To: Design
Subject: Kick-off, two-seat drive-by-wire chassis

Universities, labs and small vehicle builders keep asking us for a rolling base for self-driving work. They want to bolt on their own sensors and computer, not build a car first. We will sell them a four-wheel drive-by-wire chassis from the catalogue, about 100 a year.

**Use**
- Payload 210 kg: two adults and their equipment. Empty mass at most 600 kg, for light trailers.
- At most 3.4 m long, 1.7 m wide with the wheels straight, and 1.5 m high.
- 35 km/h on the level. Climbs 10 % continuously and starts on 20 %, laden.
- Turns within a 7 m circle, and can move diagonally without changing its heading.
- Three hours' driving at 20 km/h on one charge, from our 76.8 V charger.
- Outdoors all year, in rain and through puddles.

**Safety**
- A customer's computer commands everything over CAN. A person on board can take over, and can still steer and brake with all power gone.
- With power gone and nobody acting, it stops from 35 km/h within 20 m and stays put on a 25 % slope.
- Touching an obstacle in front or behind stops it. Stop functions to ISO 13849, PL d.

**Must fit**
- Our sensor frames: four sockets for 28 mm pins, 36 mm high, each with an M12 screw, on a rectangle 1,406 mm across and 936 mm along.
- Our spare wheel: 13 x 5J, 4 x 100, with a 175/75 R13 tyre.

**Service and money**
- A customer's technician can change an axle or the battery with hand tools and a hoist.
- Works cost at most 15,000 euros, bought parts included, and no more than 10,000 euros of tooling in all. Processes and suppliers are open.

## Design

**1. What the wheels must carry and push**

I estimate 490 kg empty, so 700 kg laden. Springs and brakes are sized for 730 kg, because holding brakes and cables tend to grow. Battery and riders sit behind the middle, which gives about 1.5 kN on a front tyre and 2.0 kN on a rear one. For bumps I take three times that.

A 10 % slope asks 712 N, and rolling about 107 N. On a 300 mm tyre radius that is 61 Nm a wheel. Starting on 20 % asks 113 Nm.

**2. A motor in each wheel**

One central motor needs differentials and jointed shafts to four steered wheels, in the space that the steering racks want. I choose direct-drive hub motors of 70 Nm rated and 180 Nm peak. At 370 rpm they give 42 km/h. The price is about 10 kg of active motor parts unsprung at each wheel.

The bearings, a 6207 and a 6208, stand 78.5 mm apart on either side of the tyre's middle. A side force of 1.6 kN at the ground puts 1,600 × 300 / 78.5 = 6.1 kN on each, and the weight about 1 kN more, against static ratings of about 15 and 18 kN. The 42CrMo4 shaft is 35 mm with an 18 mm bore for the leads. At the upright, 81 mm inboard of the tyre's middle, that side force and 2 kN of weight bend it by up to 642 Nm. That is about 165 MPa, before the keyway's notch. Fatigue there, with notch and bumps, must still be worked out.

**3. Steering both axles, and keeping a hand on one**

With front steering alone, 60 mm of rack on a 120 mm arm turns the wheels 30°. On a 1.8 m wheelbase the outer wheel then runs on 4.2 m, an 8.4 m circle, which fails. With both axles steering, ±48 mm gives 24° and a circle of about 6 m. It also allows crabbing. The arms point inward as a compromise between tight turns and parallel wheels, so the tyres scrub a little in both.

Each axle has an electric rack rated at 3,000 N. I estimate 2,500 N for laden steering at a standstill. The front worm can be driven back and has no brake, so the hand wheel always steers through two universal joints. The rear worm has a spring-applied 4 Nm brake: 4 × 18 / 0.00764 m holds 9.4 kN when power fails.

**4. Suspension round a thick hub**

Trailing arms would twist under side load. Double wishbones take it as push and pull, and leave room for steering. The motor pushes the kingpin inboard, so the scrub radius is 63 mm. I accept the extra steering effort.

The damper acts 183 mm from the lower pivot, against 282 mm to the ball. Springs of 45 N/mm in front and 57 N/mm at the rear therefore give 19 and 24 N/mm at the wheel. Travel is ±50 mm.

**5. One tub, two axle modules**

A one-piece frame needs a jig almost 3 m long and a cutting torch for a bent axle. I use a welded tub and two bolt-on modules. Nearly all pieces are the same at both ends, which halves the jigs and serves the cost aim.

Eight M12 bolts hold each module. A 12 kN bump at 407 mm, over 233 mm between the bolt rows, pulls 21 kN, or 5.2 kN a bolt. Each is clamped to 20 kN through a tube welded into the hollow section. The tub is S235 and the modules are S355. Nose, tail and lids are 2 mm aluminium, a third of steel's weight.

**6. Battery under the riders**

At 20 km/h, rolling takes 0.6 kW. Doubled for wind, starts and losses, with 0.5 kW for electronics, three hours need 5.1 kWh. Four 19.2 V, 100 Ah modules in series give 76.8 V and 7.7 kWh. A battery in the nose would crowd the electronics. A sealed box about 205 mm high fits between floor and seats within the height limit.

**7. Stopping without power**

Hydraulic brakes alone need a foot or a live booster. Each wheel therefore also has a spring-applied 165 Nm brake, held off by a coil: 4 × 165 / 0.3 = 2,200 N. A bought two-channel safety controller watches the stop button, the radio and the contact edges at nose and tail. It cuts the drives and drops those brakes. A 12 V buffer battery keeps booster and control alive when the traction supply opens.

The pedal pushes through the booster: 500 N at the foot gives 500 × 199 / 60 = 1.7 kN on the piston.

**8. Leads that swing with the wheels**

Three phase cores, a sensor lead and the holding brake's lead form one loom. A clip on the holding brake and a bracket on the module hold it, with one free loop between. The brake hose has a loop on each side of a clip on the lower wishbone. Supply and signals to the rear run under the floor through lined holes.

**Making, at 100 a year**
- Frames, seat frame and steering support: sawn tube and laser-cut plate, welded in jigs. No dies.
- Skins and boxes: laser-cut and bent. The skins' edges are broken by hand.
- Uprights: milled 7075, since casting patterns would eat the tooling budget. The 12 mm offset of the lower ball gives caster, and makes left and right ones.
- Motor covers and stator carriers: turned, with related seats in one chucking. Motor shafts: turned from heat-treated bar.
- Control case: printed in PA12, without a mould.
- Bought: motors, racks, booster, brakes, dampers, ball joints, seats, wheels, battery modules and most electronics.

**Assembly**
1. Weld and coat the frames.
2. Build each corner and fit it to its module with rack, inverters and leads.
3. Bolt both modules to the tub; two dowels lead each one in.
4. Fit sills, battery, steering support with pedals, then nose, tail and lids.
5. Fit the steering shaft and column, seat frame, seats and wheels.
6. Align, then test every stop.

**Check against the brief**
- Payload 210 kg: the springs are sized for it as long as the chassis weighs no more than 520 kg empty, contact bumpers included; to be weighed. They leave little for heavier loads.
- Mass: 490 kg estimated against 600; to be weighed.
- Size: met, at most 3,020 x 1,530 x 1,360 mm, as long as the contact bumpers add no more than 380 mm of length in all. At full lock the tyres swing out past the sills.
- Speed and slopes: met on motor ratings, 42 km/h, and 70 and 180 Nm against 61 and 113. Whether the closed hubs shed the heat of a long 10 % climb is to be tested. With nobody on board, the contact bumpers will allow only a far lower speed.
- Circle and diagonal travel: about 6 m by calculation; to be tested.
- Three hours: 7.7 kWh against 5.1; to be tested. Our charger's plug, pilot signal and current have yet to be matched to the 32 A socket.
- Weather: sockets, battery and control case are sealed; to be tested. Inverters, converter, radio receiver, steering motors, brake booster, holding brakes, accelerator and the console's switches and host socket still need a water rating. LiFePO4 cells mustn't be charged in frost, so the battery needs a heater, which isn't in the model yet.
- Computer control: by an isolated CAN bus at the console; to be tested with its software, as is a rider's taking over.
- Steering and braking by hand and foot: mechanically there; the effort is to be tested.
- Stop without power: 15.7 m from 35 km/h plus the brakes' delay with dry pads; to be tested. Missed with wet ones, since stopping within 20 m asks 730 × 9.72² / 40 = 1,720 N even without the delay, about as much as the slope. Holding on 25 %: 2,200 N against 1,740 with dry pads, but missed with wet ones. Rain can take more than that spare fifth and let the chassis roll away, so before release the holding brakes need stronger springs, sized by a test on wet pads. Their coils will then draw more, and dry stops will be harsher: 2,200 N already brakes the empty chassis at 0.46 g, so it must be tested that its wheels don't lock.
- Contact stop: missed at the outermost 80 mm or so of each side, since the edges span 1,369 mm, and for obstacles wholly above or below their 26 mm height. With 46 mm of depth they also protect only at a creep. Before release, both ends need soft contact bumpers across all 1,530 mm, from as low as ramps allow up to the lids, and the safety controller needs seat switches and speed sensors, so that with nobody on board it stops the chassis above the speed that their give can absorb. Depth and speed are to be worked out together, and the bumpers will cost length and weight.
- PL d: the controller is rated for it; the whole chain is to be validated.
- Sensor frame and wheel: the four pins match in nominal size, 28 mm by 36 mm high, tapped M12, on 1,406 x 936 mm; to be tried on a welded tub. The 4 x 100 studs match too, but the spare's bore and offset must be compared with the hub's 60 and 48 mm.
- Service: axles and battery are bolted on; changing them with hand tools and a hoist is to be tried. The seats and their frame come off before the battery lifts out. The rear axle's upper bolts can be drawn out only once the battery is lifted, since their heads would meet its lid.
- Cost and tooling: not costed; both limits stay open until suppliers' prices, labour and jigs are added up. Shared ends, cut and bent stock and bought units serve them.
- Other weak spots: little room between loom and rear spring at full droop and lock, and between rear tyre and lid at full bump. Rings on the rear rack limit its stroke to ±55 mm for the latter. Both gaps must be measured through full travel before release. The model still lacks the soft contact bumpers, the seat switches and speed sensors, the battery's heater, and the holding brakes' stronger springs.

design.py (build123d, millimetres) builds the pieces and their assembly, and ends with product, the parts list, where each made piece names the folder of its shop programs. Its other words: bodies: what moves as one, the first standing still; joins: how the copies of a body hold; joints: a tree, each at 0 in the pose drawn; stops: copies that meet at the end of a range; loops: pins that close a linkage; couples: gears, screws, belts and cables; rolls: how it runs on the floor; springs: their two ends; cables: drawn only; order: each copy with the way it comes from, and how far; show: about six seconds of the product at work; along: threaded on before the wire is fixed; bends: pressed aside as the other moves; carries: the load of its use; yearly: how many are made in a year; spec: the ratings, loads, sizes and flows of such a product; drives: what moves each axis; tools: tool points with their payload. Part 1 of 6:

FILE: design.py
"""Drive-by-wire chassis with four hub motors, four-wheel steering and two seats. +x is its left side; the nose points to -y."""

from collections import defaultdict
from math import acos, asin, atan, atan2, cos, degrees, hypot, radians, sin, tan

from build123d import *


X, Y, Z = Vector(1, 0, 0), Vector(0, 1, 0), Vector(0, 0, 1)
BOTH = (-1, 1)
CLEAR = {3: 3.4, 4: 4.5, 5: 5.5, 6: 6.6, 8: 9, 10: 10.5, 12: 12.5}  # clearance holes by thread
LEAD_IN, STUD_HOLE = 0.5, 12.1
EDGE_BREAK = 0.3  # brushed on the cut edges of pieces that a hand meets and that are too large for the tumbler
BEARING_PRESS, TAPER_PRESS, SHELL_PRESS, STATOR_PRESS = 0.014, 0.03, 0.05, 0.09  # interference on the diameter
KEY_PRESS = 0.03  # of a key in its shaft, P9
HUB_PRESS = 0.07  # of the wheel bearings in their aluminium covers, which keep their grip up to 90 C
FORK_PLAY, FORK_LEAD = 0.8, 1.5  # between welded cheeks, which the bolt then draws up; and the chamfer on what goes between them
CRUSH_TUBE = {8: (12, 1.5), 12: (18, 2.5)}  # welded in and dressed flush where a bolt of that thread passes through a hollow section
CRUSH_HOLE = {d: outside + 0.1 for d, (outside, _) in CRUSH_TUBE.items()}
PORT_THREAD, PORT_HOLE, PORT_PROUD, PORT_DEEP = 16, 16.2, 13, 10  # sealed M12 panel sockets, IEC 61076-2, with an M16 x 1.5 neck
LEAD_HOLE, THIN_LEAD, PHASE_LEAD = 14, 4, 7  # a grommet's hole; a lead of signals; a core of 10 mm2

# Chassis
WHEELBASE, TRACK, TYRE_R = 1800, 1300, 300

# Centre frame
TUB_END, TUB_SIDE, TUB_BOTTOM, TUB_TOP = 493, 670, 235, 513
POST, POST_WALL, TUBE_WALL, PLATE = 50, 6, 3, 2
BULKHEAD_Y, POST_X, BEAM_Z = TUB_END - POST / 2, TUB_SIDE + POST / 2, TUB_TOP - POST / 2
SIDE_RAIL_HIGH, CROSS_HIGH = 100, 40
CROSS_Y = (-BULKHEAD_Y, -150, 98, BULKHEAD_Y)  # the third lies under the seat struts
CROSS_Z, FLOOR_Z, DECK_Z = TUB_BOTTOM + CROSS_HIGH / 2, TUB_BOTTOM + CROSS_HIGH + PLATE, TUB_TOP + PLATE
STUD_X = 545
ARCH_KNEE, ARCH_END, ARCH_DEPTH, ARCH_BOTTOM = 500, 358, 112, 222
POST_CAP_T, PIN_X, PIN_D, PIN_HIGH, PIN_TAPPED, PIN_SCREW, PIN_PLATE = 6, 703, 28, 36, 26, 22, (66, 46, 4)
DUCT_X, DUCT_D = (-90, -22, 22, 90), 25  # lined cable ways through the cross members
ACCESS_D, ACCESS_BORE = 25, 22  # tubes through the rear sill, by which a socket reaches the seats' rear nuts from below
PLUG_WELD_X, PLUG_WELD_D, BEAM_VENT_X, BEAM_VENT_DOWN, BEAM_VENT_D = 640, 6, 620, 10, 6

# Sills
SILL_T, SILL_X, SILL_TOWER, SILL_DIP, SILL_BOTTOM = 1.5, 738.5, 440, 260, 223.5
SILL_TOP, SILL_END = TUB_BOTTOM + SIDE_RAIL_HIGH, TUB_END + 0.5
RUB_RAIL = [(SILL_X, 299), (SILL_X + 25, 296), (SILL_X + 25, 266), (SILL_X, SILL_BOTTOM)]
SILL_SCREW_Z, EYE_Z = (261, 462), 484

# Axle module: y runs from the axle toward the tub
MOUNT_Y = WHEELBASE / 2 - TUB_END
RAIL, FLANGE_T, FLANGE_HIGH, FLANGE_HOLE = 40, 8, 48, 13.5
DOWEL_D, DOWEL_HOLE, DOWEL_PROUD, DOWEL_NOSE, DOWEL_PLAY = 12, 12.1, 16, 7, 0.4
RAIL_BRACE, RAIL_BRACE_SLOPE = 25, 52
RIVET_NUT_HOLE, RIVET_NUT_HEAD = 7, 1  # M5
LOW_RAIL_X, TOP_RAIL_X, LOW_RAIL_END, TOP_RAIL_END = 210, 330, -536, -320
LOW_BOLT_X, TOP_BOLT_X = (168, 252), (248, 288)
RIB_T, BUSH_LONG, PIVOT_Y = 4, 50, 180
LOW_PIVOT, TOP_PIVOT = Vector(262, 0, 195), Vector(287, 0, 410)
TRAY_T, TRAY_Z, TRAY_X, TRAY_Y = 5, TUB_BOTTOM + RAIL, 222, 145
BUMPER_BEAM_X, BUMPER_SCREW_X, BUMPER_ACCESS_D = 330, (255, 305), 13

# Suspension
TRAVEL = 50
LOW_BALL, TOP_BALL = Vector(544, 0, LOW_PIVOT.Z), Vector(497, 0, TOP_PIVOT.Z)  # the kingpin leans in by 12 degrees, and leaves a scrub radius of 63
CASTER = 12  # each lower ball lies so far toward the nose: 3.2 degrees, and 23 of trail
STUD_LEAN = 9  # each lower stud leans in, away from the upright's web, so that a socket goes on its nut
LOW_ARM, TOP_ARM = LOW_BALL.X - LOW_PIVOT.X, TOP_BALL.X - TOP_PIVOT.X
ARM_TUBE, ARM_WALL = 25, 4
EYE, EYE_LONG, BUSH_D = 36, 44, 28
HEAD_T, HEAD_R, HEAD_FACE, BALL_SEAT, BALL_RISE = 32, 26, 16, 38, 30
HEAD_REACH = {LOW_ARM: 37, TOP_ARM: 29}  # to the faces that the legs are welded to
BALL_D, BALL_NECK, BOOT_GRIP, STUD_THREAD, STUD_NUT_HIGH = 27, 16, 0.5, 14, 12
TAPER_D, TAPER, TAPER_SEAT, TAPER_FLANGE = 18, 8, 22, (28, 2)  # a ball stud's 1:8 taper, and the steel sleeve that it seats in
BALL_BORE, BUSH_BORE = BALL_SEAT - SHELL_PRESS, BUSH_D - SHELL_PRESS
CLIP_ROOT, CLIP_T = 36, 1.75  # DIN 471 circlip for 38
GUSSET_T, GUSSET_LONG, LUG_T = 8, 70, 5
P_CLIP_WIDE, P_CLIP_WALL, P_CLIP_TAB = 12, 3, 1.6  # rubber-lined clips to DIN 3016: the band's width, band and lining together, the doubled tab
HOSE_SCREW, HOSE_CLIP_REACH = Vector(-131, 70), 14  # the brake hose's clip on the gusset: its screw from the lower ball, and its eye from that screw
DAMPER_TOP, DAMPER_FOOT, DAMPER_EYE = Vector(385, 0, 520), Vector(440, 0, 236), 24
DAMPER_LONG = (DAMPER_TOP - DAMPER_FOOT).length
SPRING_BORE, SPRING_FITTED, SPRING_TOP, SPRING_SEAT_D = 52, 175, 62, 75
ROAD_SPRINGS = {"Road spring": (9.5, 8, 211), "Rear road spring": (10, 7.5, 214)}  # wire, working coils and free length: 45 and 57 N/mm
BUMP_STOP, PISTON_SPARE = (44, 38), 8  # the damper meets its bump stop when the wheel has risen by 25; at full travel the piston still has room
DAMPER_GAP, BUSH_GAP = DAMPER_EYE + FORK_PLAY, BUSH_LONG + FORK_PLAY

# Hub motor and wheel: z runs outward from the tyre's middle, x up
RIM_SEAT, RIM_FLANGE, RIM_HALF, RIM_FACE, RIM_HUB_T, RIM_BORE = 165, 179, 63.5, 48, 10, 60  # 13 x 5J rim, 4 x 100
STUD_CIRCLE, SPOKES, SPOKE_TURN = 50, 5, 9
STUD_SEAT, STUD_TIP, NUT_CONE = 12.8, 72, (7, 9.5)  # M12 x 1.5 wheel studs, and nuts with a 60 degree seat
TREAD_PITCHES, TREAD_DEEP = 30, 6
MOTOR_R, MOTOR_HALF, SPIGOT_R, SPIGOT_Z, COVER_T = 120, 35, 106, 28, 7
SEAL_LEAD, SEAL_LEAD_SLOPE = 2, 20  # the cone at each end of the rotor's bore, wider than the O-ring that it leads in
COOLING_RINGS, COOLING_GROOVE = (82, 91, 100), (6, 4)
CAP_R, CAP_RISE, VALVE_AT, VALVE_TURN = 26, 3, (157, 44), 139
COVER_CIRCLE, COVER_SCREWS = 113, 8
STATOR_R, STATOR_BORE, STACK_HALF, AIR_GAP, SLOTS, POLES = 102.5, 75, 20, 0.8, 36, 32
OUTER_BEARING, INNER_BEARING, SEAL = (35, 72, 17), (40, 80, 18), (45, 62, 8)  # 6207, 6208, lip seal
BORE_CLIP, BORE_CLIP_T, BEARING_BOSS, BEARING_FLOAT = 83.5, 2.5, (48, -25), 1  # a DIN 472 circlip for 80 locates the inner bearing, and the outer one floats
INNER_BEARING_Z, SEAL_Z, SEAL_SLEEVE = -51, -64, 30
SHAFT_SEAT, SHAFT_BODY, SHAFT_THREAD, SHAFT_BORE, SHAFT_END = 35, 48, 30, 18, -128
CARRIER_SEAT, CARRIER_Z, CARRIER_FACE, WINDOW_CIRCLE, WINDOW_D = 40, 13, 22, 48, 25
SHAFT_FLANGE, SHAFT_FLANGE_T, CARRIER_CIRCLE, CARRIER_SCREWS = 75, 10, 29, 6
LEAD_SLOT, SHAFT_BORE_END, LEAD_Z, LEAD_PITCH = (-31, 2), 0, -6.5, 7.2
SHAFT_LEADS = [(PHASE_LEAD, 1, -1), (PHASE_LEAD, -1, -1), (PHASE_LEAD, -1, 1), (THIN_LEAD, 1, 1)]  # three phases and the Hall lead, two by two: diameter, up, toward the tub
KEY_WIDE, KEY_HIGH, KEY_LONG, KEY_SUNK, KEY_TOP = 10, 8, 18, 5, 20.8  # DIN 6885 key for a 35 shaft
STATOR_KEY, STATOR_KEY_SUNK, STATOR_KEYWAY = (6, 6, 32), 3.5, 2.8  # DIN 6885, under a tooth: it bears the motor's torque when cold has loosened the press
DISC_Z, DISC_T, DISC_R, DISC_BORE, DISC_CIRCLE, DISC_SCREWS = -68, 5, 110, 76, 50, 6
PAD_CIRCLE, HOLDING_POT = 96, (80, 40)
LOOM_D, LOOM_CLIP_REACH, LOOM_CLIP_TAPPED = 20, 25, 12  # the clip round a wheel's five leads, and its screw's hole
LOOM_SLOPES, LOOM_LEGS = (50, 25), (38, 46)  # from the shaft they climb away from the tub, past the spring's seat and then to the clip on the holding brake
WEB_T, UPRIGHT_WIDE, UPRIGHT_LUG, LUG_CORNER, LOW_LUG_CORNER = 22, 80, 20, 22, 12
SOCKET_ROOM, DRIVER_HOLE = 16, 14  # from the lower stud's axis to the web; and the hole in the upper lug through which its nut is driven
CALIPER_BOLT, CALIPER_FOOT, CALIPER_TAPPED, STEER_TAPPED = 63, 12, 18, 22
WEB_OUT = INNER_BEARING_Z - SEAL_SLEEVE
WEB_IN, WEB_Z = WEB_OUT - WEB_T, WEB_OUT - WEB_T / 2
STEER_ARM, STEER_ARM_T, STEER_SCREW, ROD_BALL_WIDE = 120, 8, 11, 34
ARM_BOX, ARM_BOX_AT, CHEEK_T, ROD_PLAY = (30, 50), (22, 70), 4, 0.2  # the tube and the cheek that make the steering arm a fork
ROD_BOLT, ROD_BOLT_PLAIN, WASHER = 80, 50, (13, 24, 2.5)  # an ISO 4014 M12, whose plain shank lies in both sides of that fork
UPRIGHT_TOP = TOP_BALL.Z - TYRE_R - BALL_RISE - STEER_ARM_T

# Steering racks. The arms point inward, so that the inner wheel turns further: at lock 31 against 28 degrees in front, and 30 against 27 at the rear.
# One axle steers to lock; when both steer, against each other or crabwise, the controller keeps each rack within SHARED_TRAVEL.
LOCK, RACK_TRAVEL, SHARED_TRAVEL, WHEEL_TURN, WORM_RATIO = (31, 36), 60, 48, 450, 18
RACK_STOP_D, RACK_STOP_LONG, RACK_STOP_PRESS = 30, 5, 0.1  # the rings that end the rear rack's travel, so that the tyres clear the lid
RACK_Z = TYRE_R + UPRIGHT_TOP - ROD_BALL_WIDE / 2
TIE_INNER, TIE_OUTER = Vector(281, STEER_ARM, RACK_Z), Vector(493, STEER_ARM, RACK_Z)
TIE_LONG, ROD_END_LONG, SOCKET_LONG = TIE_OUTER.X - TIE_INNER.X, 50, 30
RACK_HALF = TIE_INNER.X - SOCKET_LONG
RACK_CASE_HALF, RACK_BOLT_X = RACK_HALF - RACK_TRAVEL, (-160, -120, 120, 160)
PINION_X, PINION_SLOPE, PINION_OFFSET, PINION_LONG, WORM_AT, WORM_OFFSET = 134, 50, 16.5, 184, 78, 46
PINION_WAY = Vector(0, cos(radians(PINION_SLOPE)), sin(radians(PINION_SLOPE)))
PINION_SIDE = Vector(0, -PINION_WAY.Z, PINION_WAY.Y)  # the pinion lies on top of the rack, so that the wheels turn the way the hand wheel does
PINION_FOOT = Vector(PINION_X, 0, 0) + PINION_SIDE * PINION_OFFSET  # from the rack's middle
WORM_MIDDLE = PINION_FOOT + PINION_WAY * WORM_AT + PINION_SIDE * WORM_OFFSET
RACK_BRAKE_X, RACK_BRAKE, RACK_BRAKE_CIRCLE, RACK_BRAKE_EAR, WORM_HEX = 190, (80, 36), 35, 6, 10

# Nose, tail and lids, on their inner faces, from the axle
SKIN, SKIN_R = 2, 2
NOSE_TOP, NOSE_CREST, NOSE_SLOPE, NOSE_FRONT, NOSE_BAND, BAND_SETBACK = 558, -326, 14, -559, 24, 8
NOSE_CORNER, CORNER_SWEEP, CORNER_LEAN = (360, NOSE_FRONT, 480), 21, 4
NOSE_SIDE, SIDE_SWEEP, SIDE_LEAN = (737, -342, 554), 4, 7
NOSE_KNUCKLE, NOSE_BOTTOM, NOSE_TUCK, NOSE_RAKE = 257, 218, 32, 10
ARCH_POINT = (448, -261)
LID_TOP, LID_RIM, LID_BEVEL, LID_X, LID_FRONT, LID_CORNER, LID_BACK = 593, 561, 30, 418, -295, (347, -238), 173
LID_SLOPE, LID_TAIL = 12, ((298, 347), (190, 411))
LID_BRACKET_Y, NOSE_BRACKET_Y, BRACKET_WIDE, BRACKET_FLANGE = (-100, 100), -290, 40, 30
CUP_X, CUP_DOWN, CUP = 326, 22, (42, 30)
EDGE_Z, EDGE_HIGH, EDGE_DEEP, EDGE_END, EDGE_LEAD_X, EDGE_LEAD_D = 293, 26, 46, 668, -160, 14
SHAFT_HOLE = (76, 44)

# Steering support and column: s runs up the slope from the knee, n square to it
SUPPORT_TUBE, SUPPORT_WALL, LEG_X = 25, 2, (12, 130, 430)
LEG_Y = -TUB_END + POST + SUPPORT_TUBE / 2
KNEE, SLOPE, SUPPORT_ARM, BRACE_FOOT, BRACE_S = Vector(0, -458, 687), 41, 255, 580, 150
COLUMN_WAY = Vector(0, cos(radians(SLOPE)), sin(radians(SLOPE)))
COLUMN_UP = Vector(0, -COLUMN_WAY.Z, COLUMN_WAY.Y)
LEG_TOP = KNEE.Z + (LEG_Y - KNEE.Y) * tan(radians(SLOPE)) - SUPPORT_TUBE / COLUMN_WAY.Y
DASH_S, DASH_T, DASH_SLOT = (150, SUPPORT_ARM), 6, 8  # the column slides in its slots to suit the shaft
COLUMN_X, COLUMN_N, COLUMN_D, COLUMN_S, COLUMN_BEARING = 303, 22, 38, (145, 375), (20, 32, 7)  # bearings 6804
FOOT_S, FOOT_SIZE, FOOT_POCKET, FOOT_CORNER, FOOT_PITCH, FOOT_FLOOR = 203, (38, 100, 26), (30, 28), 4.5, 32, 8
JOINT_S, BOSS_S, BOSS_LONG, HAND_WHEEL_R, BOSS_CIRCLE = 73, 450, 32, 125, 35  # six M5 on 70
YOKE_D, YOKE_BORE, YOKE_FLOOR, YOKE_PIN, YOKE_LONG, CROSS_PIN = 28, 16, 25, 36, 47, 5
SLEEVE_LONG, SLEEVE_D, SLEEVE_SOCKET = 150, 20, 25
UPPER_JOINT = KNEE + X * COLUMN_X + COLUMN_WAY * JOINT_S + COLUMN_UP * COLUMN_N
LOWER_JOINT = Vector(0, STEER_ARM - WHEELBASE / 2, RACK_Z) + PINION_FOOT + PINION_WAY * PINION_LONG
SHAFT_WAY = (UPPER_JOINT - LOWER_JOINT).normalized()
SHAFT_ROD = (UPPER_JOINT - LOWER_JOINT).length - 2 * YOKE_FLOOR - SLEEVE_LONG + SLEEVE_SOCKET
TAB, TAB_SCREW = (62, 32), (38, 18)
CONSOLE_X, CONSOLE, CONSOLE_N, CONSOLE_T, CONSOLE_SCREW = 30, (138, 160, 98), 16, 1.5, 50
CONSOLE_PORT_X, CONSOLE_PORT_PITCH = -15, 28
BUTTONS = {"Reset button": (-36, -40), "Direction selector": (-42, 6), "Mode button": (0, 6), "Steering button": (42, 6),
           "Key switch": (-44, 52), "Stop button": (0, 52), "Host socket": (44, 52)}  # 22 mm panel parts
DISPLAY_AT, DISPLAY = (28, -42), (52, 40)  # a round instrument

# Pedals
PEDAL_PLATE_Z, PEDAL_PLATE_T = (517, 645), 6
PEDAL_PLATE_Y = LEG_Y - SUPPORT_TUBE / 2
BRAKE_PIVOT, BRAKE_SWING, BRAKE_CRANK, PEDAL_T, PEDAL_GAP = Vector(370, -402, 622), 18, 60, 8, 30
PEDAL_HUB_D, PEDAL_BUSH_D, PEDAL_BUSH_FLANGE = 20, 14, 1.5
PEDAL_PLAY = 1  # of the sawn hub and its two bushes between the welded lugs
PEDAL_HUB_LONG = PEDAL_GAP - 2 * PEDAL_BUSH_FLANGE - PEDAL_PLAY
BRAKE_STROKE = 2 * BRAKE_CRANK * tan(radians(BRAKE_SWING / 2))
PAD_AT, PAD_SLOPE, PAD = (145, -152), 28, (60, 135, 5)
BOOSTER_BOLT, BOOSTER_PORTS = (36, 26), ((104, 24), (132, 24))  # the two brake lines: how far forward and down
BOOSTER_SOCKETS, BOOSTER_SOCKET_DOWN, BOOSTER_SOCKET_FACE = ((-82, 22), (-57, 12)), 23, 38  # power and bus, facing forward: across, and diameter
THROTTLE_PIVOT, THROTTLE_SWING, THROTTLE_BOLT = Vector(190, -412, 553), 15, 24
THROTTLE_SLOPE, THROTTLE_REACH = 50, 168  # the middle of its pad is 155 above the floor, under the ball of the foot

# Battery box
BOX_X, BOX_Y, BOX_TOP, BOX_LID_DROP, BOX_SCREW_Y = 518, (162, 428), 480, 20, (190, 400)
BOX_GAP, BOX_GASKET, VENT_AT = 2, (8, 3), (400, 435)
LID_BOSS_X, LID_BOSS, LID_SPIGOT, LID_TAPPED = (-320, -105, 105, 320), (26, 25), 14, 22  # inside the long walls, for the lid's upright screws
ANGLE, ANGLE_T, ANGLE_HOLE = 40, 3, 27
ANGLE_FRONT_X, ANGLE_SIDE_Y = (240, 485), (255, 400)
SOCKET_AT, SERVICE_AT, SOCKET_SCREW = (-17, 388), (-294, 345), 26
MODULE, MODULE_Y, POLE_X, POLE_HIGH = (203, 200, 175), 298, 75, 6
MODULE_PAD, PAD_GAP, END_STOP = (40, 180, 3), 2, (50, 3)  # foam, squeezed by a third; and the plate that the row of modules ends against
MODULE_X = [PAD_GAP + MODULE[0] / 2 + k * (MODULE[0] + PAD_GAP) - BOX_X for k in range(4)]
STRAP, STRAP_OFF, STRAP_PLAY, STRAP_STUD, STRAP_FOOT = (40, 3), 30, 0.5, 116, 126  # over each module, beside its poles
SWITCHGEAR = {"Fuse": (360, 250, 42), "Contactor": (360, 360, 42), "Battery manager": (470, 314, 101)}  # place, and reach of the feet
MANAGER, MANAGER_POST, FOOT_T, INLET_D = (50, 186, 130), 66, 4, 41
BOX_OUTLETS = [(410, y) for y in (232, 272, 358, 398)]  # the inverters' sockets in its bottom
BOX_PORTS = {"Converter socket": (398, 301), "Panel socket": (422, 315), "Eight-pole socket": (398, 329)}  # converter, bus and stop lead: no plug fits another's socket
OUTLET_THREAD, OUTLET_HOLE, OUTLET_D, OUTLET_DROP, OUTLET_REACH = 25, 25.2, 32, 22, 26

# Seats
SEAT_X, SLIDE_X, SLIDE_HIGH, SLIDE_BAR, SLIDE_BAR_Y = 275, 225, 25, 10, 72
SEAT_TUBE, SEAT_BEAM_Y, SEAT_BEAM_X, SEAT_LEG_TOP, SEAT_LEG_LEAN, STRUT_X = 30, 105, 562, 543, 25, 188
SEAT_FOOT_T, SEAT_FOOT_BOLT = 3, 43
SEAT_LEG_HIGH = DECK_Z - SEAT_TUBE - FLOOR_Z - SEAT_FOOT_T
SEAT_FOOT_X = SEAT_LEG_TOP + SEAT_LEG_HIGH * tan(radians(SEAT_LEG_LEAN))
SEAT_BRACE, SEAT_BRACE_TOP, SEAT_BRACE_SLOPE = 20, 395, 32
BACK_FOOT, BACK_LEAN, KNOB_AT, RECLINER_X, RECLINER_T = (520, 633), 18, (514, 694), 255, 5
BACK_PLANE = Plane((0, *BACK_FOOT), x_dir=X, z_dir=(0, sin(radians(BACK_LEAN)), cos(radians(BACK_LEAN))))
# Backrest rows: height, face, half width of the panel, wing across and forward, back
BACK_ROWS = [(-30, 12, 120, 205, -30, 60), (10, 0, 125, 235, -95, 66), (60, 0, 125, 250, -145, 66), (120, 0, 122, 254, -165, 64), (180, 0, 120, 250, -155, 62),
             (240, 0, 118, 238, -112, 58), (290, 0, 116, 224, -70, 55), (340, 0, 116, 222, -64, 52), (385, 0, 118, 244, -92, 48), (430, 0, 120, 262, -120, 44),
             (475, -2, 122, 246, -92, 38), (520, -5, 120, 206, -46, 32), (570, -11, 110, 168, -22, 25), (620, -20, 96, 146, -26, 16), (668, -31, 80, 124, -35, 5),
             (708, -40, 62, 98, -42, -6), (732, -42, 42, 66, -43, -12), (743, -36, 16, 26, -36, -22)]
SQUAB_HALF, SQUAB_EDGE = 170, 8
# Bolster rows: along the seat, inner and outer side, bottom, top
BOLSTER_ROWS = [(62, 204, 232, 572, 630), (74, 186, 248, 550, 668), (114, 176, 256, 544, 716), (170, 172, 258, 544, 744), (230, 170, 258, 544, 748),
                (292, 172, 256, 544, 722), (360, 175, 254, 544, 672), (425, 178, 252, 546, 644), (470, 180, 250, 556, 640), (508, 186, 246, 574, 638)]

# Electrics on the trays
INVERTER_AT, INVERTER, INVERTER_BODY, INVERTER_BOLT, PLUG_PROUD = (105, -45), (130, 170, 58), (126, 138), (55, 79), 4
TEE, TEE_Y, TEE_EAR, TEE_PORT = (32, 16, 20), 62, 16, 12  # its M10 x 1 ports stand clear of the tray, for a spanner
SHELF_Y = (-510, -215)
SHELF_UNITS = {"Converter": ((95, -275), (150, 90, 50)), "Buffer battery": ((95, -455), (151, 98, 95)), "Fuse box": ((105, -363), (110, 70, 45)), "Radio receiver": ((-155, -408), (44, 70, 34))}
SAFETY_AT, SAFETY = (-85, -478), (130, 60, 32)
SAFETY_PORTS = {"front edge": (-16, -14), "console": (16, -14), "fuse box": (48, -14), "radio": (-48, 14), "rear edge": (-16, 14), "board": (16, 14), "battery": (48, 14)}  # M12 sockets on its top
SHELF_EAR = 9
LEAD_BRACKET_X, SOCKET_PITCH, SOCKET_Z, SOCKET_PROUD = 250, 22, 308, 8
WHEEL_LEADS = (THIN_LEAD, PHASE_LEAD, PHASE_LEAD, PHASE_LEAD, THIN_LEAD)  # along an inverter's side: holding brake, three phases, Hall sensors
LEAD_Y = [INVERTER_AT[1] + k * SOCKET_PITCH for k in range(-2, 3)]
BRAKE_HOSE, HOSE_Y = 6, LEAD_Y[-1] + SOCKET_PITCH  # it takes the lead bracket's last slot
LEAD_BRACKET_Y = (LEAD_Y[0] + HOSE_Y) / 2
CASE_AT, CASE, CASE_WALL, CASE_SCREW = (-95, -300), (150, 130, 44), 3, (68, 58)
GASKET_T, GASKET_GAP = 2, 1.4
BOARD, BOARD_HOLE, BOARD_Z, CASE_PORT_X, CASE_PORT_Z = (130, 70, 1.6), (60, 17), 10, (-48, -24, 0, 24, 48), 24
# The case's sockets. In front: radio, safety controller, supply. Behind: front axle, rear axle, battery, console, accelerator
CASE_PORTS = {-1: dict(zip(CASE_PORT_X[2:], ("Panel socket", "Eight-pole socket", "Supply socket"))),
              1: dict(zip(CASE_PORT_X, ("Panel socket", "Panel socket", "Panel socket", "Console socket", "Eight-pole socket")))}


# ---------------------------------------------------------------- features that many pieces share

def outline(points, plane=Plane.XY):
    """A closed sketch through the points; a third number rounds that corner."""
    with BuildSketch(plane) as sketch:
        Polygon(*[p[:2] for p in points], align=None)
        for x, y, radius in (p for p in points if len(p) > 2):
            fillet(sketch.vertices().sort_by_distance((x, y, 0))[0], radius)
    return sketch.sketch


def mirrored(half):
    """A whole outline from the half that lies at +x."""
    return [*half, *((-p[0], *p[1:]) for p in reversed(half) if p[0])]


def padded(points, plane, half=False):
    """A smooth section that rounds off the polygon's corners; half: only the side of a symmetric one that lies at +x."""
    corners, through = [plane.from_local_coords(Vector(p)) for p in (mirrored(points) if half else points)], []
    for before, corner, after in zip(corners[-1:] + corners, corners, corners[1:] + corners[:1]):
        through += [(before + corner) / 2, (before + corner * 6 + after) / 8]
    if not half:
        return Face(Wire([Edge.make_spline(through, periodic=True, parameters=list(range(len(through) + 1)))]))
    last = len(corners)
    tangents = [(through[k + 1] - through[k - 1]) / 2 for k in (0, last)]
    return Face(Wire([Edge.make_spline(through[:last + 1], tangents, parameters=list(range(last + 1)), scale=False), Edge.make_line(through[last], through[0])]))


def even(rows, count):
    """Rows at even steps, on curves that pass through the given ones and never overshoot them."""
    steps = [hypot(b[0] - a[0], max(abs(v - u) for u, v in zip(a[1:], b[1:])) / 2) for a, b in zip(rows, rows[1:])]
    rates = [[(v - u) / step for u, v in zip(a, b)] for a, b, step in zip(rows, rows[1:], steps)]
    slopes = [rates[0], *([2 * p * q / (p + q) if p * q > 0 else 0 for p, q in zip(a, b)] for a, b in zip(rates, rates[1:])), rates[-1]]
    for i in range(count):
        run, k = i * sum(steps) / (count - 1), 0
        while k < len(steps) - 1 and run > steps[k]:
            run, k = run - steps[k], k + 1
        t, h = run / steps[k], steps[k]
        yield [(1 + 2 * t) * (1 - t) ** 2 * a + t * (1 - t) ** 2 * h * p + t * t * (3 - 2 * t) * b + t * t * (t - 1) * h * q for a, b, p, q in zip(rows[k], rows[k + 1], slopes[k], slopes[k + 1])]


def level(z):
    return Plane.XY.offset(z)


def spin(profile, mode=Mode.ADD):
    """Revolves a profile of (radius, z) about z."""
    revolve(outline(profile, Plane.XZ), Axis.Z, mode=mode)


def ring(bore, outside, z0, z1):
    spin([(bore / 2, z0), (outside / 2, z0), (outside / 2, z1), (bore / 2, z1)])


def block(x, y, z, radius=0, mode=Mode.ADD):
    """A block between two values on each axis, with its upright edges rounded."""
    corners = [(x[0], y[0]), (x[1], y[0]), (x[1], y[1]), (x[0], y[1])]
    extrude(outline([(*p, radius) if radius else p for p in corners], Plane.XY.offset(z[0])), z[1] - z[0], mode=mode)


def about(size, middle=0):
    return middle - size / 2, middle + size / 2


def pegs(d, points, way, long, mode=Mode.ADD):
    """Cylinders that start at the points and run along way."""
    with Locations(*(Plane(p, z_dir=way).location for p in points)):
        Cylinder(d / 2, long, align=(Align.CENTER, Align.CENTER, Align.MIN), mode=mode)


def holes(d, points, way, deep):
    pegs(d, points, way, deep, Mode.SUBTRACT)


def lead_in(d, z, inward):
    """Chamfers the mouth of a bore on the z axis."""
    spin([(0, z), (d / 2 + LEAD_IN, z), (d / 2, z + inward * LEAD_IN), (0, z + inward * LEAD_IN)], Mode.SUBTRACT)


def hexagon(across, z0, z1, mode=Mode.ADD):
    extrude(outline([p[:2] for p in circle(across / 2 / cos(radians(30)), 6)], Plane.XY.offset(z0)), z1 - z0, mode=mode)


def circle(radius, count, z=0, turn=0):
    return [(radius * cos(radians(turn + k * 360 / count)), radius * sin(radians(turn + k * 360 / count)), z) for k in range(count)]


def four(x, y, z=0):
    return [(i * x, j * y, z) for i in BOTH for j in BOTH]


def box_tube(wide, high, wall, x0, x1):
    """Rectangular tube along x."""
    with BuildSketch(Plane.YZ.offset(x0)) as section:
        RectangleRounded(wide, high, wall + 1)
        RectangleRounded(wide - 2 * wall, high - 2 * wall, 1, mode=Mode.SUBTRACT)
    extrude(section.sketch, x1 - x0)


def mitre(x, angle, keep):
    """A saw cut through x that moves along the tube as y rises."""
    split(bisect_by=Plane((x, 0, 0), z_dir=(cos(radians(angle)), -sin(radians(angle)), 0)), keep=keep)


def meet(*planes):
    """The point that three planes share."""
    a, b, c = (p.z_dir for p in planes)
    da, db, dc = (p.z_dir.dot(p.origin) for p in planes)
    return (b.cross(c) * da + c.cross(a) * db + a.cross(b) * dc) / a.dot(b.cross(c))


def other_side(points):
    return [Vector(-p.X, p.Y, p.Z) for p in map(Vector, points)]


def fold(thick, radius, outward, *facets, relief=1.0, gap=0.2, broken=0):
    """Folded sheet. The facets are polygons on one face of it, and the metal lies outward of the first.
    Each further facet is bent from the first one with which it shares an edge; other shared edges are open seams. broken: the chamfer on its cut edges."""
    facets = [[Vector(p) for p in facet] for facet in facets]
    sides = lambda facet: list(zip(facet, facet[1:] + facet[:1]))
    normal = lambda facet: sum((a.cross(b) for a, b in sides(facet)), Vector()).normalized()
    find = lambda facet, a, b: next((k for k, (p, q) in enumerate(sides(facet)) if (p - a).length + (q - b).length < 0.01), None)
    if normal(facets[0]).dot(outward) < 0:
        facets[0].reverse()
    bends, setback = [], {}
    for child, facet in list(enumerate(facets))[1:]:
        parent, edge, a, b = next((i, k, a, b) for i in range(child) for k, (a, b) in enumerate(sides(facets[i])) if find(facet, a, b) is not None or find(facet, b, a) is not None)
        if find(facet, b, a) is None:
            facet.reverse()
        first, second = normal(facets[parent]), normal(facet)
        angle, convex = acos(first.dot(second)), first.cross(second).dot(b - a) > 0
        swing = radius if convex else -radius - thick
        setback[parent, edge] = setback[child, find(facet, b, a)] = abs(swing) * tan(angle / 2)
        bends.append((parent, edge, child, find(facet, b, a), angle, swing))

    def corner(i, k, end):
        """At one end of a bend: where its tangent line leaves the facet, and how far it must stay back."""
        facet, count = facets[i], len(facets[i])
        at, along, away = facet[(k + end) % count], facet[(k + 1 - end) % count], facet[(k + 2 if end else k - 1) % count]
        angle, beside = radians((along - at).get_angle(away - at)), setback.get((i, (k + 1 if end else k - 1) % count))
        leaves = setback[i, k] / tan(angle)
        return leaves, max(leaves + (beside / sin(angle) if beside else 0), 0) + (relief if beside else 0), at, (away - at).normalized(), sin(angle)

    ends, solids = {}, []
    for parent, edge, child, back, angle, swing in bends:
        stay = [max(corner(parent, edge, end)[1], corner(child, back, 1 - end)[1]) for end in (0, 1)]
        for i, k, margins in ((parent, edge, stay), (child, back, stay[::-1])):
            a, b = sides(facets[i])[k]
            way = (b - a).normalized()
            inward = normal(facets[i]).cross(way) * setback[i, k]
            ends[i, k] = (a + way * margins[0] + inward, b - way * margins[1] + inward, margins)
        a, b, _ = ends[parent, edge]
        up = normal(facets[parent])
        wall = Face(Wire.make_polygon([a, b, b + up * thick, a + up * thick]))
        solids.append(Solid.revolve(wall, degrees(angle), Axis(a - up * swing, up.cross(normal(facets[child])))))
    for i, facet in enumerate(facets):
        up, count, points = normal(facet), len(facet), []
        seam = [up.cross((b - a).normalized()) * gap * any(find(other, b, a) is not None for other in facets) for a, b in sides(facet)]
        for k, start in enumerate(facet):
            before = (k - 1) % count
            if (i, k) not in ends and (i, before) not in ends:
                points.append(start + seam[k] + seam[before])
            for bend, end, free in ((before, 1, k), (k, 0, before)):
                if (i, bend) in ends:
                    leaves, _, at, away, sine = corner(i, bend, end)
                    notch = ends[i, bend][2][end] - leaves
                    step = [at + away * (setback[i, bend] / sine + notch) + seam[free]] if (i, free) not in ends and notch > 0.8 and seam[free].length else []
                    points += [ends[i, bend][1], *step] if end else [*step, ends[i, bend][0]]
        flat = Solid.extrude(Face(Wire.make_polygon(points)), up * thick)
        for a, b in sides(points):
            if broken and (b - a).length > 3 * thick and not any((a, b) == line[:2] for line in ends.values()):
                inward = up.cross(b - a).normalized() * broken
                flat -= [Solid.extrude(Face(Wire.make_polygon([p, p + inward, p + way * broken])), b - a) for p, way in ((a, up), (a + up * thick, -up))]
        solids.append(flat)
    add(solids)


def break_edges(piece, broken, axis=Axis.Z):
    """Chamfers the cut edges on both faces of a plate, or on both ends of a tube."""
    if broken:
        chamfer(piece.faces().filter_by(axis).edges(), broken)


def strip(path, x0, x1):
    """Facets of a strip from x0 to x1 that is folded along a path of (y, z)."""
    return [[(x0, *a), (x1, *a), (x1, *b), (x0, *b)] for a, b in zip(path, path[1:])]


def tray(x, y, z0, z1):
    """Facets of an open box: its bottom at z0, and four walls to z1."""
    rim = [(x[0], y[0]), (x[1], y[0]), (x[1], y[1]), (x[0], y[1])]
    return [[(*p, z0) for p in rim], *([(*a, z0), (*b, z0), (*b, z1), (*a, z1)] for a, b in zip(rim, rim[1:] + rim[:1]))]


# ---------------------------------------------------------------- centre frame

def make_side_rail():
    with BuildPart() as rail:
        box_tube(POST, SIDE_RAIL_HIGH, PLATE, -TUB_END + POST, TUB_END - POST)
    return rail.part


def make_corner_post():
    with BuildPart() as post:
        box_tube(POST, POST, POST_WALL, TUB_BOTTOM, TUB_TOP - POST_CAP_T)
        holes(5, [(z, 0, POST / 2) for z in SILL_SCREW_Z], -Z, POST_WALL)
        holes(6, [(EYE_Z, 0, POST / 2)], -Z, POST_WALL)
    return post.part


def make_post_cap():
    with BuildPart() as cap:
        block((TUB_SIDE - PIN_X, PIN_PLATE[0] / 2), about(POST - 4), (0, POST_CAP_T), 3)
        holes(6, [(side * PIN_SCREW, 0, 0) for side in BOTH], Z, POST_CAP_T)
    return cap.part


def make_cross_member(broken=EDGE_BREAK):
    with BuildPart() as member:
        box_tube(POST, CROSS_HIGH, PLATE, -TUB_SIDE, TUB_SIDE)
        break_edges(member, broken, Axis.X)
        holes(DUCT_D, [(x, -POST / 2, 0) for x in DUCT_X], Y, POST)
        if broken:
            chamfer(member.edges(Select.LAST).filter_by(GeomType.CIRCLE), broken)
    return member.part


SLIDES_X = [side * SEAT_X + hand * SLIDE_X for side in BOTH for hand in BOTH]
ACCESS_HOLE = ACCESS_D + 0.1


def bulkhead_sill():
    box_tube(POST, CROSS_HIGH, TUBE_WALL, -TUB_SIDE, TUB_SIDE)
    holes(DUCT_D, [(x, -POST / 2, 0) for x in DUCT_X], Y, POST)
    holes(CRUSH_HOLE[12], [(side * x, -POST / 2, 0) for side in BOTH for x in LOW_BOLT_X], Y, POST)
    holes(DOWEL_HOLE, [(side * LOW_RAIL_X, -POST / 2, 0) for side in BOTH], Y, POST)


def make_bulkhead_sill():
    with BuildPart() as member:
        bulkhead_sill()
    return member.part


def make_rear_bulkhead_sill():
    with BuildPart() as member:
        bulkhead_sill()
        holes(ACCESS_HOLE, [(x, 0, -CROSS_HIGH / 2) for x in SLIDES_X], Z, CROSS_HIGH)
    return member.part


def make_access_tube():
    with BuildPart() as tube:
        ring(ACCESS_BORE, ACCESS_D, *about(CROSS_HIGH))
    return tube.part


def make_access_plug():
    """Keeps the road's spray out of an access tube"""
    bore = ACCESS_BORE / 2
    with BuildPart() as plug:
        spin([(0, 2), (bore + 2, 2), (bore + 3, 0), (bore + 0.3, 0), (bore + 0.3, -8), (bore - 1, -10), (bore - 2.5, -10), (bore - 2.5, 0), (0, 0)])
    return plug.part


DOWEL = [(DOWEL_D / 2 - LEAD_IN, -POST), (DOWEL_D / 2, LEAD_IN - POST), (DOWEL_D / 2, DOWEL_PROUD - DOWEL_NOSE), (DOWEL_D / 2 - 2.5, DOWEL_PROUD)]


def make_axle_dowel():
    """Two of them lead an axle module in, locate it and carry it until its bolts are in"""
    with BuildPart() as dowel:
        spin([(0, -POST), *DOWEL, (0, DOWEL_PROUD)])
    return dowel.part


def make_duct_liner():
    with BuildPart() as liner:
        ring(DUCT_D - 3, DUCT_D - 0.1, *about(POST + 4))
    return liner.part


def bulkhead_beam(inward):
    box_tube(POST, POST, TUBE_WALL, -TUB_SIDE, TUB_SIDE)
    holes(BEAM_VENT_D, [inward * POST / 2 + Vector(side * BEAM_VENT_X, 0, -BEAM_VENT_DOWN) for side in BOTH], -inward, TUBE_WALL)  # vents
    holes(CRUSH_HOLE[12], [(side * x, -POST / 2, 0) for side in BOTH for x in TOP_BOLT_X], Y, POST)


TAB_SCREWS = [(x + side * TAB_SCREW[0], PEDAL_PLATE_Y - TAB_SCREW[1]) for x, side in zip(LEG_X[::2], BOTH)]


def make_front_beam():
    with BuildPart() as beam:
        bulkhead_beam(Y)
        holes(RIVET_NUT_HOLE, [(x, y + BULKHEAD_Y, POST / 2) for x, y in TAB_SCREWS], -Z, TUBE_WALL)
        holes(CRUSH_HOLE[8], [(x, -POST / 2, 0) for x in LEG_X], Y, POST)
    return beam.part


def make_rear_beam():
    with BuildPart() as beam:
        bulkhead_beam(-Y)
        holes(CRUSH_HOLE[8], [(x, 0, -POST / 2) for x in SLIDES_X], Z, POST)
    return beam.part


def crush_tube(d, long):
    outside, wall = CRUSH_TUBE[d]
    ring(outside - 2 * wall, outside, *about(long))


def make_axle_crush_tube():
    with BuildPart() as tube:
        crush_tube(12, POST)
    return tube.part


def make_beam_crush_tube():
    with BuildPart() as tube:
        crush_tube(8, POST)
    return tube.part


def make_bulkhead_stud():
    with BuildPart() as stud:
        box_tube(RAIL, RAIL, PLATE, FLOOR_Z, TUB_TOP - POST)
    return stud.part


# Angle brackets on the floor: the middle of the heel, and the way the foot points
BOX_ANGLES = [*(((side * x, BOX_Y[0] - PLATE), -Y) for side in BOTH for x in ANGLE_FRONT_X), *(((side * (BOX_X + PLATE), y), X * side) for side in BOTH for y in ANGLE_SIDE_Y)]
STRUT_ANGLES = [((side * STRUT_X, SEAT_BEAM_Y - SEAT_TUBE / 2), -Y) for side in BOTH]
LEG_ANGLES = [((x, LEG_Y + SUPPORT_TUBE / 2), Y) for x in LEG_X]
SEAT_FOOT_BOLTS = [(side * SEAT_FOOT_X, SEAT_BEAM_Y + end * SEAT_FOOT_BOLT) for side in BOTH for end in BOTH]


def make_floor(broken=EDGE_BREAK):
    with BuildPart() as floor:
        block((-TUB_SIDE, TUB_SIDE), (-TUB_END, TUB_END), (0, PLATE), 2)
        holes(CLEAR[8], [Vector(at) + way * ANGLE_HOLE for at, way in BOX_ANGLES + STRUT_ANGLES + LEG_ANGLES] + SEAT_FOOT_BOLTS, Z, PLATE)
        holes(ACCESS_BORE, [(x, BULKHEAD_Y) for x in SLIDES_X], Z, PLATE)
        (x, front), (_, back) = BOX_OUTLETS[::3]
        block((x - OUTLET_REACH - 4, x + OUTLET_D / 2 + 12), (front - OUTLET_D / 2 - 4, back + OUTLET_D / 2 + 4), (0, PLATE), 8, Mode.SUBTRACT)  # for the battery's sockets
        break_edges(floor, broken)
    return floor.part


DECK = mirrored([(TUB_SIDE, POST / 2), (TUB_SIDE, -POST / 2 - PLATE), (ARCH_KNEE, -POST / 2 - PLATE), (ARCH_END, -POST / 2 - PLATE - ARCH_DEPTH)])


BOOSTER_Z = BRAKE_PIVOT.Z - BRAKE_CRANK
BOOSTER_LEADS = [(PEDAL_PLATE_Y - PEDAL_PLATE_T - forward, BOOSTER_Z - down) for forward, down in BOOSTER_PORTS]


def make_front_deck(broken=EDGE_BREAK):
    with BuildPart() as deck:
        extrude(outline(DECK), PLATE)
        holes(PLUG_WELD_D, [(side * PLUG_WELD_X, 0) for side in BOTH], Z, PLATE)
        holes(11, [(x, y + BULKHEAD_Y) for x, y in TAB_SCREWS], Z, PLATE)
        holes(LEAD_HOLE, [(BRAKE_PIVOT.X, y + BULKHEAD_Y) for y, _ in BOOSTER_LEADS], Z, PLATE)
        break_edges(deck, broken)
    return deck.part


def make_rear_deck(broken=EDGE_BREAK):
    with BuildPart() as deck:
        extrude(outline(DECK), PLATE)
        holes(PLUG_WELD_D, [(side * PLUG_WELD_X, 0) for side in BOTH], Z, PLATE)
        holes(CLEAR[8] + 1, [(x, 0) for x in SLIDES_X], Z, PLATE)
        break_edges(deck, broken)
    return deck.part

def make_arch_panel(broken=EDGE_BREAK):
    with BuildPart() as panel:
        fold(PLATE, PLATE, -Z, *strip([(TUB_SIDE, 0), (ARCH_KNEE, 0), (ARCH_END, -ARCH_DEPTH)], *about(TUB_TOP - ARCH_BOTTOM)), broken=broken)
    return panel.part


def make_pin_plate():
    with BuildPart() as plate:
        block(about(PIN_PLATE[0]), about(PIN_PLATE[1]), (0, PIN_PLATE[2]), 4)
        holes(CLEAR[6], [(side * PIN_SCREW, 0) for side in BOTH], Z, PIN_PLATE[2])
        holes(16.2, [(0, 0)], Z, PIN_PLATE[2])
    return plate.part


LOCATING_PIN = [(0, -4), (7.5, -4), (8, -3.5), (8, 0), (PIN_D / 2, 0), (PIN_D / 2, PIN_HIGH - 2), (PIN_D / 2 - 2, PIN_HIGH), (0, PIN_HIGH)]


def make_locating_pin():
    """Locates a body or a sensor frame on the tub, and takes its M12 screw."""
    with BuildPart() as pin:
        spin(LOCATING_PIN)
        holes(12, [(0, 0, PIN_HIGH)], -Z, PIN_TAPPED)
    return pin.part


# ---------------------------------------------------------------- sills

def sill_line(grow=0):
    """The sill's top from end to end, as (y, z)."""
    half = [(SILL_DIP - grow / 2, SILL_TOP + grow), (SILL_TOWER - grow / 2, TUB_TOP + grow), (SILL_END + grow, TUB_TOP + grow)]
    return [*((-y, z) for y, z in reversed(half)), *half]


def make_sill_skin(broken=EDGE_BREAK):
    end = SILL_END + SILL_T
    section = [*RUB_RAIL, (SILL_X - 30, SILL_BOTTOM)]
    face = [(SILL_X, y, z) for y, z in [(-end, RUB_RAIL[0][1]), *sill_line(SILL_T), (end, RUB_RAIL[0][1])]]
    with BuildPart() as skin:
        fold(SILL_T, SILL_T, X, face, *([(a[0], -end, a[1]), (a[0], end, a[1]), (b[0], end, b[1]), (b[0], -end, b[1])] for a, b in zip(section, section[1:])), broken=broken)
    return skin.part


def make_sill_cap(broken=EDGE_BREAK):
    tops = strip(sill_line(), TUB_SIDE, SILL_X)
    (x0, z0), (x1, z1), (x2, z2), (x3, z3) = RUB_RAIL
    plate = [(TUB_SIDE, TUB_TOP), (SILL_X, TUB_TOP), (x0, z0 - 0.4), (x1 - 2, z1), (x1 - 0.4, z1 - 2), (x2 - 0.4, z2), (x3 - 0.6, z3 + 0.4), (TUB_SIDE, z3 + 0.4)]
    with BuildPart() as cap:
        fold(SILL_T, SILL_T, Z, tops[2], tops[1], tops[3], tops[0], tops[4], *([(x, end * SILL_END, z) for x, z in plate] for end in BOTH), broken=broken)
        for end in BOTH:
            holes(CLEAR[5] + 0.5, [(POST_X, end * SILL_END, z) for z in SILL_SCREW_Z], Y * end, SILL_T)
            holes(CLEAR[6] + 0.4, [(POST_X, end * SILL_END, EYE_Z)], Y * end, SILL_T)
            holes(CLEAR[6] + 0.4, [(PIN_X + side * PIN_SCREW, end * BULKHEAD_Y, TUB_TOP) for side in BOTH], Z, SILL_T)
    return cap.part


# ---------------------------------------------------------------- axle subframe

def rail_windows(x, z):
    for side in BOTH:
        block(about(RAIL + 0.4, side * x), about(RAIL + 0.4, z + 0.2), (0, RIB_T), 3, Mode.SUBTRACT)


def make_rib(broken=EDGE_BREAK):
    """A pair of ribs carries one pivot of each wishbone"""
    lug, bottom, top = 20, LOW_PIVOT.Z - 20, BEAM_Z + RAIL / 2 + 12
    with BuildPart() as rib:
        extrude(outline(mirrored([(LOW_PIVOT.X + lug, bottom, 18), (LOW_PIVOT.X + lug, 310, 40), (TOP_PIVOT.X + lug, 380, 40), (TOP_PIVOT.X + lug, 430, 10), (TOP_RAIL_X + 32, 462, 8), (TOP_RAIL_X + 32, top, 8),
                                  (TOP_RAIL_X - 32, top, 8), (TOP_RAIL_X - 45, 480, 20), (235, 410, 40), (LOW_RAIL_X - 36, 290, 30), (LOW_RAIL_X - 36, 225, 15)])), RIB_T)
        rail_windows(LOW_RAIL_X, CROSS_Z)
        rail_windows(TOP_RAIL_X, BEAM_Z)
        holes(CLEAR[12], [(side * p.X, p.Z) for side in BOTH for p in (LOW_PIVOT, TOP_PIVOT)], Z, RIB_T)
        break_edges(rib, broken)
    return rib.part


def make_damper_bridge(broken=EDGE_BREAK):
    x, z = DAMPER_TOP.X, DAMPER_TOP.Z
    with BuildPart() as bridge:
        extrude(outline(mirrored([(250, 490, 30), (TOP_RAIL_X - 32, 458, 8), (TOP_RAIL_X + 24, 458, 4), (TOP_RAIL_X + 34, 488, 10), (x + 18, z - 14, 12), (x + 18, z + 24, 18)])), RIB_T)
        rail_windows(TOP_RAIL_X, BEAM_Z)
        holes(CLEAR[10], [(side * x, z) for side in BOTH], Z, RIB_T)
        break_edges(bridge, broken)
    return bridge.part


def make_lower_rail():
    with BuildPart() as rail:
        box_tube(RAIL, RAIL, TUBE_WALL, LOW_RAIL_END, MOUNT_Y - FLANGE_T)
    return rail.part


def make_upper_rail():
    with BuildPart() as rail:
        box_tube(RAIL, RAIL, TUBE_WALL, TOP_RAIL_END, MOUNT_Y - FLANGE_T)
        holes(RIVET_NUT_HOLE, [(y, 0, RAIL / 2) for y in (*LID_BRACKET_Y, NOSE_BRACKET_Y)], -Z, TUBE_WALL)
    return rail.part


RAIL_BRACE_LONG = (BEAM_Z - TRAY_Z) / sin(radians(RAIL_BRACE_SLOPE))


def make_rail_brace():
    """Carries the axle's load from the lower rail up to the bulkhead beam"""
    with BuildPart() as tube:
        box_tube(RAIL_BRACE, RAIL_BRACE, TUBE_WALL, -RAIL_BRACE, RAIL_BRACE_LONG + RAIL_BRACE)
        mitre(0, RAIL_BRACE_SLOPE - 90, Keep.TOP)
        mitre(RAIL_BRACE_LONG, RAIL_BRACE_SLOPE, Keep.BOTTOM)
    return tube.part


def make_lead_bracket():
    """Holds the leads and the hose that swing with a wheel. They drop into its slots with their plugs on"""
    foot, top, slots = TRAY_Z + TRAY_T, SOCKET_Z + 13, [*LEAD_Y, HOSE_Y]
    with BuildPart() as bracket:
        fold(PLATE, PLATE, Y, *strip([(0, top), (0, foot + PLATE), (TRAY_X - 22 - LEAD_BRACKET_X, foot + PLATE)], *about(len(slots) * SOCKET_PITCH + 6)))
        with BuildSketch(Plane.XZ.offset(-PLATE)):
            with Locations(*((y - LEAD_BRACKET_Y, SOCKET_Z) for y in slots)):
                Circle(LEAD_HOLE / 2)
                Rectangle(PHASE_LEAD + 1, top - SOCKET_Z, align=(Align.CENTER, Align.MIN))
        extrude(amount=PLATE, mode=Mode.SUBTRACT)
    return bracket.part


def flange(tubes, bolts, vent):
    block((min(bolts[0] - 20, min(tubes) - 24), max(bolts[1] + 20, max(tubes) + 24)), about(FLANGE_HIGH), (0, FLANGE_T), 3)
    holes(FLANGE_HOLE, [(x, 0) for x in bolts], Z, FLANGE_T)
    holes(vent, [(x, 0) for x in tubes], Z, FLANGE_T)


def make_lower_flange():
    with BuildPart() as plate:
        flange([LOW_RAIL_X], LOW_BOLT_X, DOWEL_D + DOWEL_PLAY)
    return plate.part


def make_upper_flange():
    with BuildPart() as plate:
        flange([LOW_RAIL_X, TOP_RAIL_X], TOP_BOLT_X, 10)  # the holes vent the tubes
    return plate.part


INVERTER_SCREWS = [(side * INVERTER_AT[0] + x, INVERTER_AT[1] + y) for side in BOTH for x, y, _ in four(*INVERTER_BOLT)]


def make_axle_tray(broken=EDGE_BREAK):
    with BuildPart() as plate:
        block((-TRAY_X, TRAY_X), (-TRAY_Y, TRAY_Y), (0, TRAY_T), 6)
        holes(CLEAR[8], [(x, STEER_ARM) for x in RACK_BOLT_X], Z, TRAY_T)
        holes(5, [*INVERTER_SCREWS, (0, TEE_Y - TEE_EAR)], Z, TRAY_T)
        break_edges(plate, broken)
    return plate.part


SHELF_SCREWS = [(x + side * (size[0] / 2 + SHELF_EAR), y) for (x, y), size in [*SHELF_UNITS.values(), (SAFETY_AT, SAFETY), (CASE_AT, CASE)] for side in BOTH]


def make_nose_shelf(broken=EDGE_BREAK):
    with BuildPart() as plate:
        block((-TRAY_X, TRAY_X), SHELF_Y, (0, TRAY_T), 6)
        holes(5, SHELF_SCREWS, Z, TRAY_T)
        break_edges(plate, broken)
    return plate.part


def make_bumper_beam():
    with BuildPart() as beam:
        box_tube(RAIL, RAIL, PLATE, -BUMPER_BEAM_X, BUMPER_BEAM_X)
        for d, wall in ((CLEAR[6], -1), (BUMPER_ACCESS_D, 1)):
            holes(d, [(side * x, wall * RAIL / 2, EDGE_Z - TRAY_Z - RAIL / 2) for side in BOTH for x in BUMPER_SCREW_X], Y * -wall, PLATE)
        holes(EDGE_LEAD_D, [(EDGE_LEAD_X, -RAIL / 2, EDGE_Z - TRAY_Z - RAIL / 2)], Y, RAIL)
        break_edges(beam, EDGE_BREAK, Axis.X)
    return beam.part


# ---------------------------------------------------------------- wishbones and dampers

def leg(arm):
    """A wishbone leg's angle to the cross line, and its length on the middle line."""
    return degrees(atan(PIVOT_Y / (arm - EYE / 2))), hypot(PIVOT_Y, arm - EYE / 2) - HEAD_REACH[arm]


def head_outline(arm, ahead):
    """Round the ball, which lies ahead of the point where the legs' lines meet."""
    way, halves = Vector(-1, 0).rotate(Axis.Z, -leg(arm)[0]), []
    for end in BOTH:
        outer, inner = (way * HEAD_REACH[arm] + Vector(way.Y, -way.X) * side * HEAD_FACE - Y * end * ahead for side in (1, -1))
        tangent = atan2(outer.Y, outer.X) - acos(HEAD_R / outer.length)
        halves.append([(HEAD_R, end * HEAD_R * tan(tangent / 2), HEAD_R - 1), (outer.X, end * outer.Y, 2), (inner.X, end * inner.Y)])
    return [*halves[1], *reversed(halves[0])]


def wishbone_head(arm, ahead):
    extrude(outline(head_outline(arm, ahead)), HEAD_T / 2, both=True)
    holes(BALL_BORE, [(0, 0, -HEAD_T / 2)], Z, HEAD_T)
    for end in BOTH:
        lead_in(BALL_BORE, end * HEAD_T / 2, -end)


def make_lower_head():
    with BuildPart() as head:
        wishbone_head(LOW_ARM, CASTER)
    return head.part


def make_upper_head():
    with BuildPart() as head:
        wishbone_head(TOP_ARM, 0)
    return head.part


def wishbone_tube(arm):
    angle, long = leg(arm)
    pegs(ARM_TUBE, [(0, 0, 0)], X, long + ARM_TUBE)
    holes(ARM_TUBE - 2 * ARM_WALL, [(0, 0, 0)], X, long + ARM_TUBE)
    mitre(long, -angle, Keep.BOTTOM)


def make_lower_leg():
    with BuildPart() as tube:
        wishbone_tube(LOW_ARM)
    return tube.part


def make_upper_leg():
    with BuildPart() as tube:
        wishbone_tube(TOP_ARM)
    return tube.part


def make_pivot_eye():
    with BuildPart() as eye:
        Box(EYE, EYE, EYE_LONG)
        holes(BUSH_BORE, [(0, 0, -EYE_LONG / 2)], Z, EYE_LONG)
        lead_in(BUSH_BORE, EYE_LONG / 2, -1)
    return eye.part


def make_damper_gusset():
    reach, slope = LOW_BALL.X - DAMPER_FOOT.X, tan(radians(leg(LOW_ARM)[0]))
    with BuildPart() as gusset:
        extrude(outline([(-x, side * (x * slope + 5), 3) for side, ends in ((1, about(GUSSET_LONG, reach)), (-1, about(GUSSET_LONG, reach)[::-1])) for x in ends]), GUSSET_T)
        holes(5, [(HOSE_SCREW.X, side * HOSE_SCREW.Y) for side in BOTH], Z, GUSSET_T)  # a corner uses the one toward the tub
    return gusset.part


def make_damper_lug():
    low = LOW_BALL.Z + ARM_TUBE / 2 + GUSSET_T - DAMPER_FOOT.Z
    with BuildPart() as lug:
        extrude(outline(mirrored([(26, low), (13, 16, 14)])), LUG_T)
        holes(CLEAR[10], [(0, 0)], Z, LUG_T)
    return lug.part


def make_bush_shell():
    with BuildPart() as bush:
        ring(18, BUSH_D, *about(EYE_LONG))
    return bush.part


def make_bush_sleeve():
    with BuildPart() as sleeve:
        half = [(6.05, BUSH_LONG / 2), (8.95 - FORK_LEAD / 2, BUSH_LONG / 2), (8.95, BUSH_LONG / 2 - FORK_LEAD)]
        spin([*half, *((r, -z) for r, z in reversed(half))])
    return sleeve.part


def make_ball_housing():
    with BuildPart() as housing:
        half, radius, groove = HEAD_T / 2, BALL_SEAT / 2, HEAD_T / 2 + CLIP_T + 0.1
        spin([(0, -half - 3), (radius + 3, -half - 3), (radius + 3, -half), (radius, -half), (radius, half), (CLIP_ROOT / 2, half), (CLIP_ROOT / 2, groove), (radius, groove), (radius, half + 3),
              (radius - 0.5, half + 4), (17.5, half + 4), (11.8, 6.6), (0, 6.6)])
        Sphere(BALL_D / 2 + 0.1, mode=Mode.SUBTRACT)
    return housing.part


def make_circlip():
    with BuildPart() as clip:
        with BuildSketch():
            with Locations((-0.7, 0)):
                Circle(CLIP_ROOT / 2 + 2.9)
            with Locations((CLIP_ROOT / 2 + 2.4, 0)):
                RectangleRounded(5.6, 12, 2)
            Circle(CLIP_ROOT / 2, mode=Mode.SUBTRACT)
            Rectangle(CLIP_ROOT, 2, align=(Align.MIN, Align.CENTER), mode=Mode.SUBTRACT)
        extrude(amount=CLIP_T)
        holes(2.5, [(CLIP_ROOT / 2 + 2.5, side * 3.4) for side in BOTH], Z, CLIP_T)
    return clip.part


STUD_END, TAPER_Z = BALL_RISE + UPRIGHT_LUG + STUD_NUT_HIGH + 2, BALL_RISE - TAPER_FLANGE[1]
TAPER_END, SLEEVE_END = BALL_RISE + UPRIGHT_LUG - 3, BALL_RISE + UPRIGHT_LUG - 1


def taper(z, tight=0):
    """A point of the taper, z from the middle of the ball."""
    return (TAPER_D + tight - (z - TAPER_Z) / TAPER) / 2, z


def make_ball_stud():
    """A key in its tip holds it while the nut is run on; the nut then draws it tight into its sleeve."""
    with BuildPart() as stud:
        Sphere(BALL_D / 2)
        spin([(0, 0), (BALL_NECK / 2, 0), (BALL_NECK / 2, TAPER_Z - 2.5), taper(TAPER_Z - 0.5, TAPER_PRESS), taper(TAPER_END, TAPER_PRESS), (STUD_THREAD / 2, TAPER_END), (STUD_THREAD / 2, STUD_END - 1), (STUD_THREAD / 2 - 1, STUD_END), (0, STUD_END)])
        hexagon(6, STUD_END - 6, STUD_END, Mode.SUBTRACT)
    return stud.part
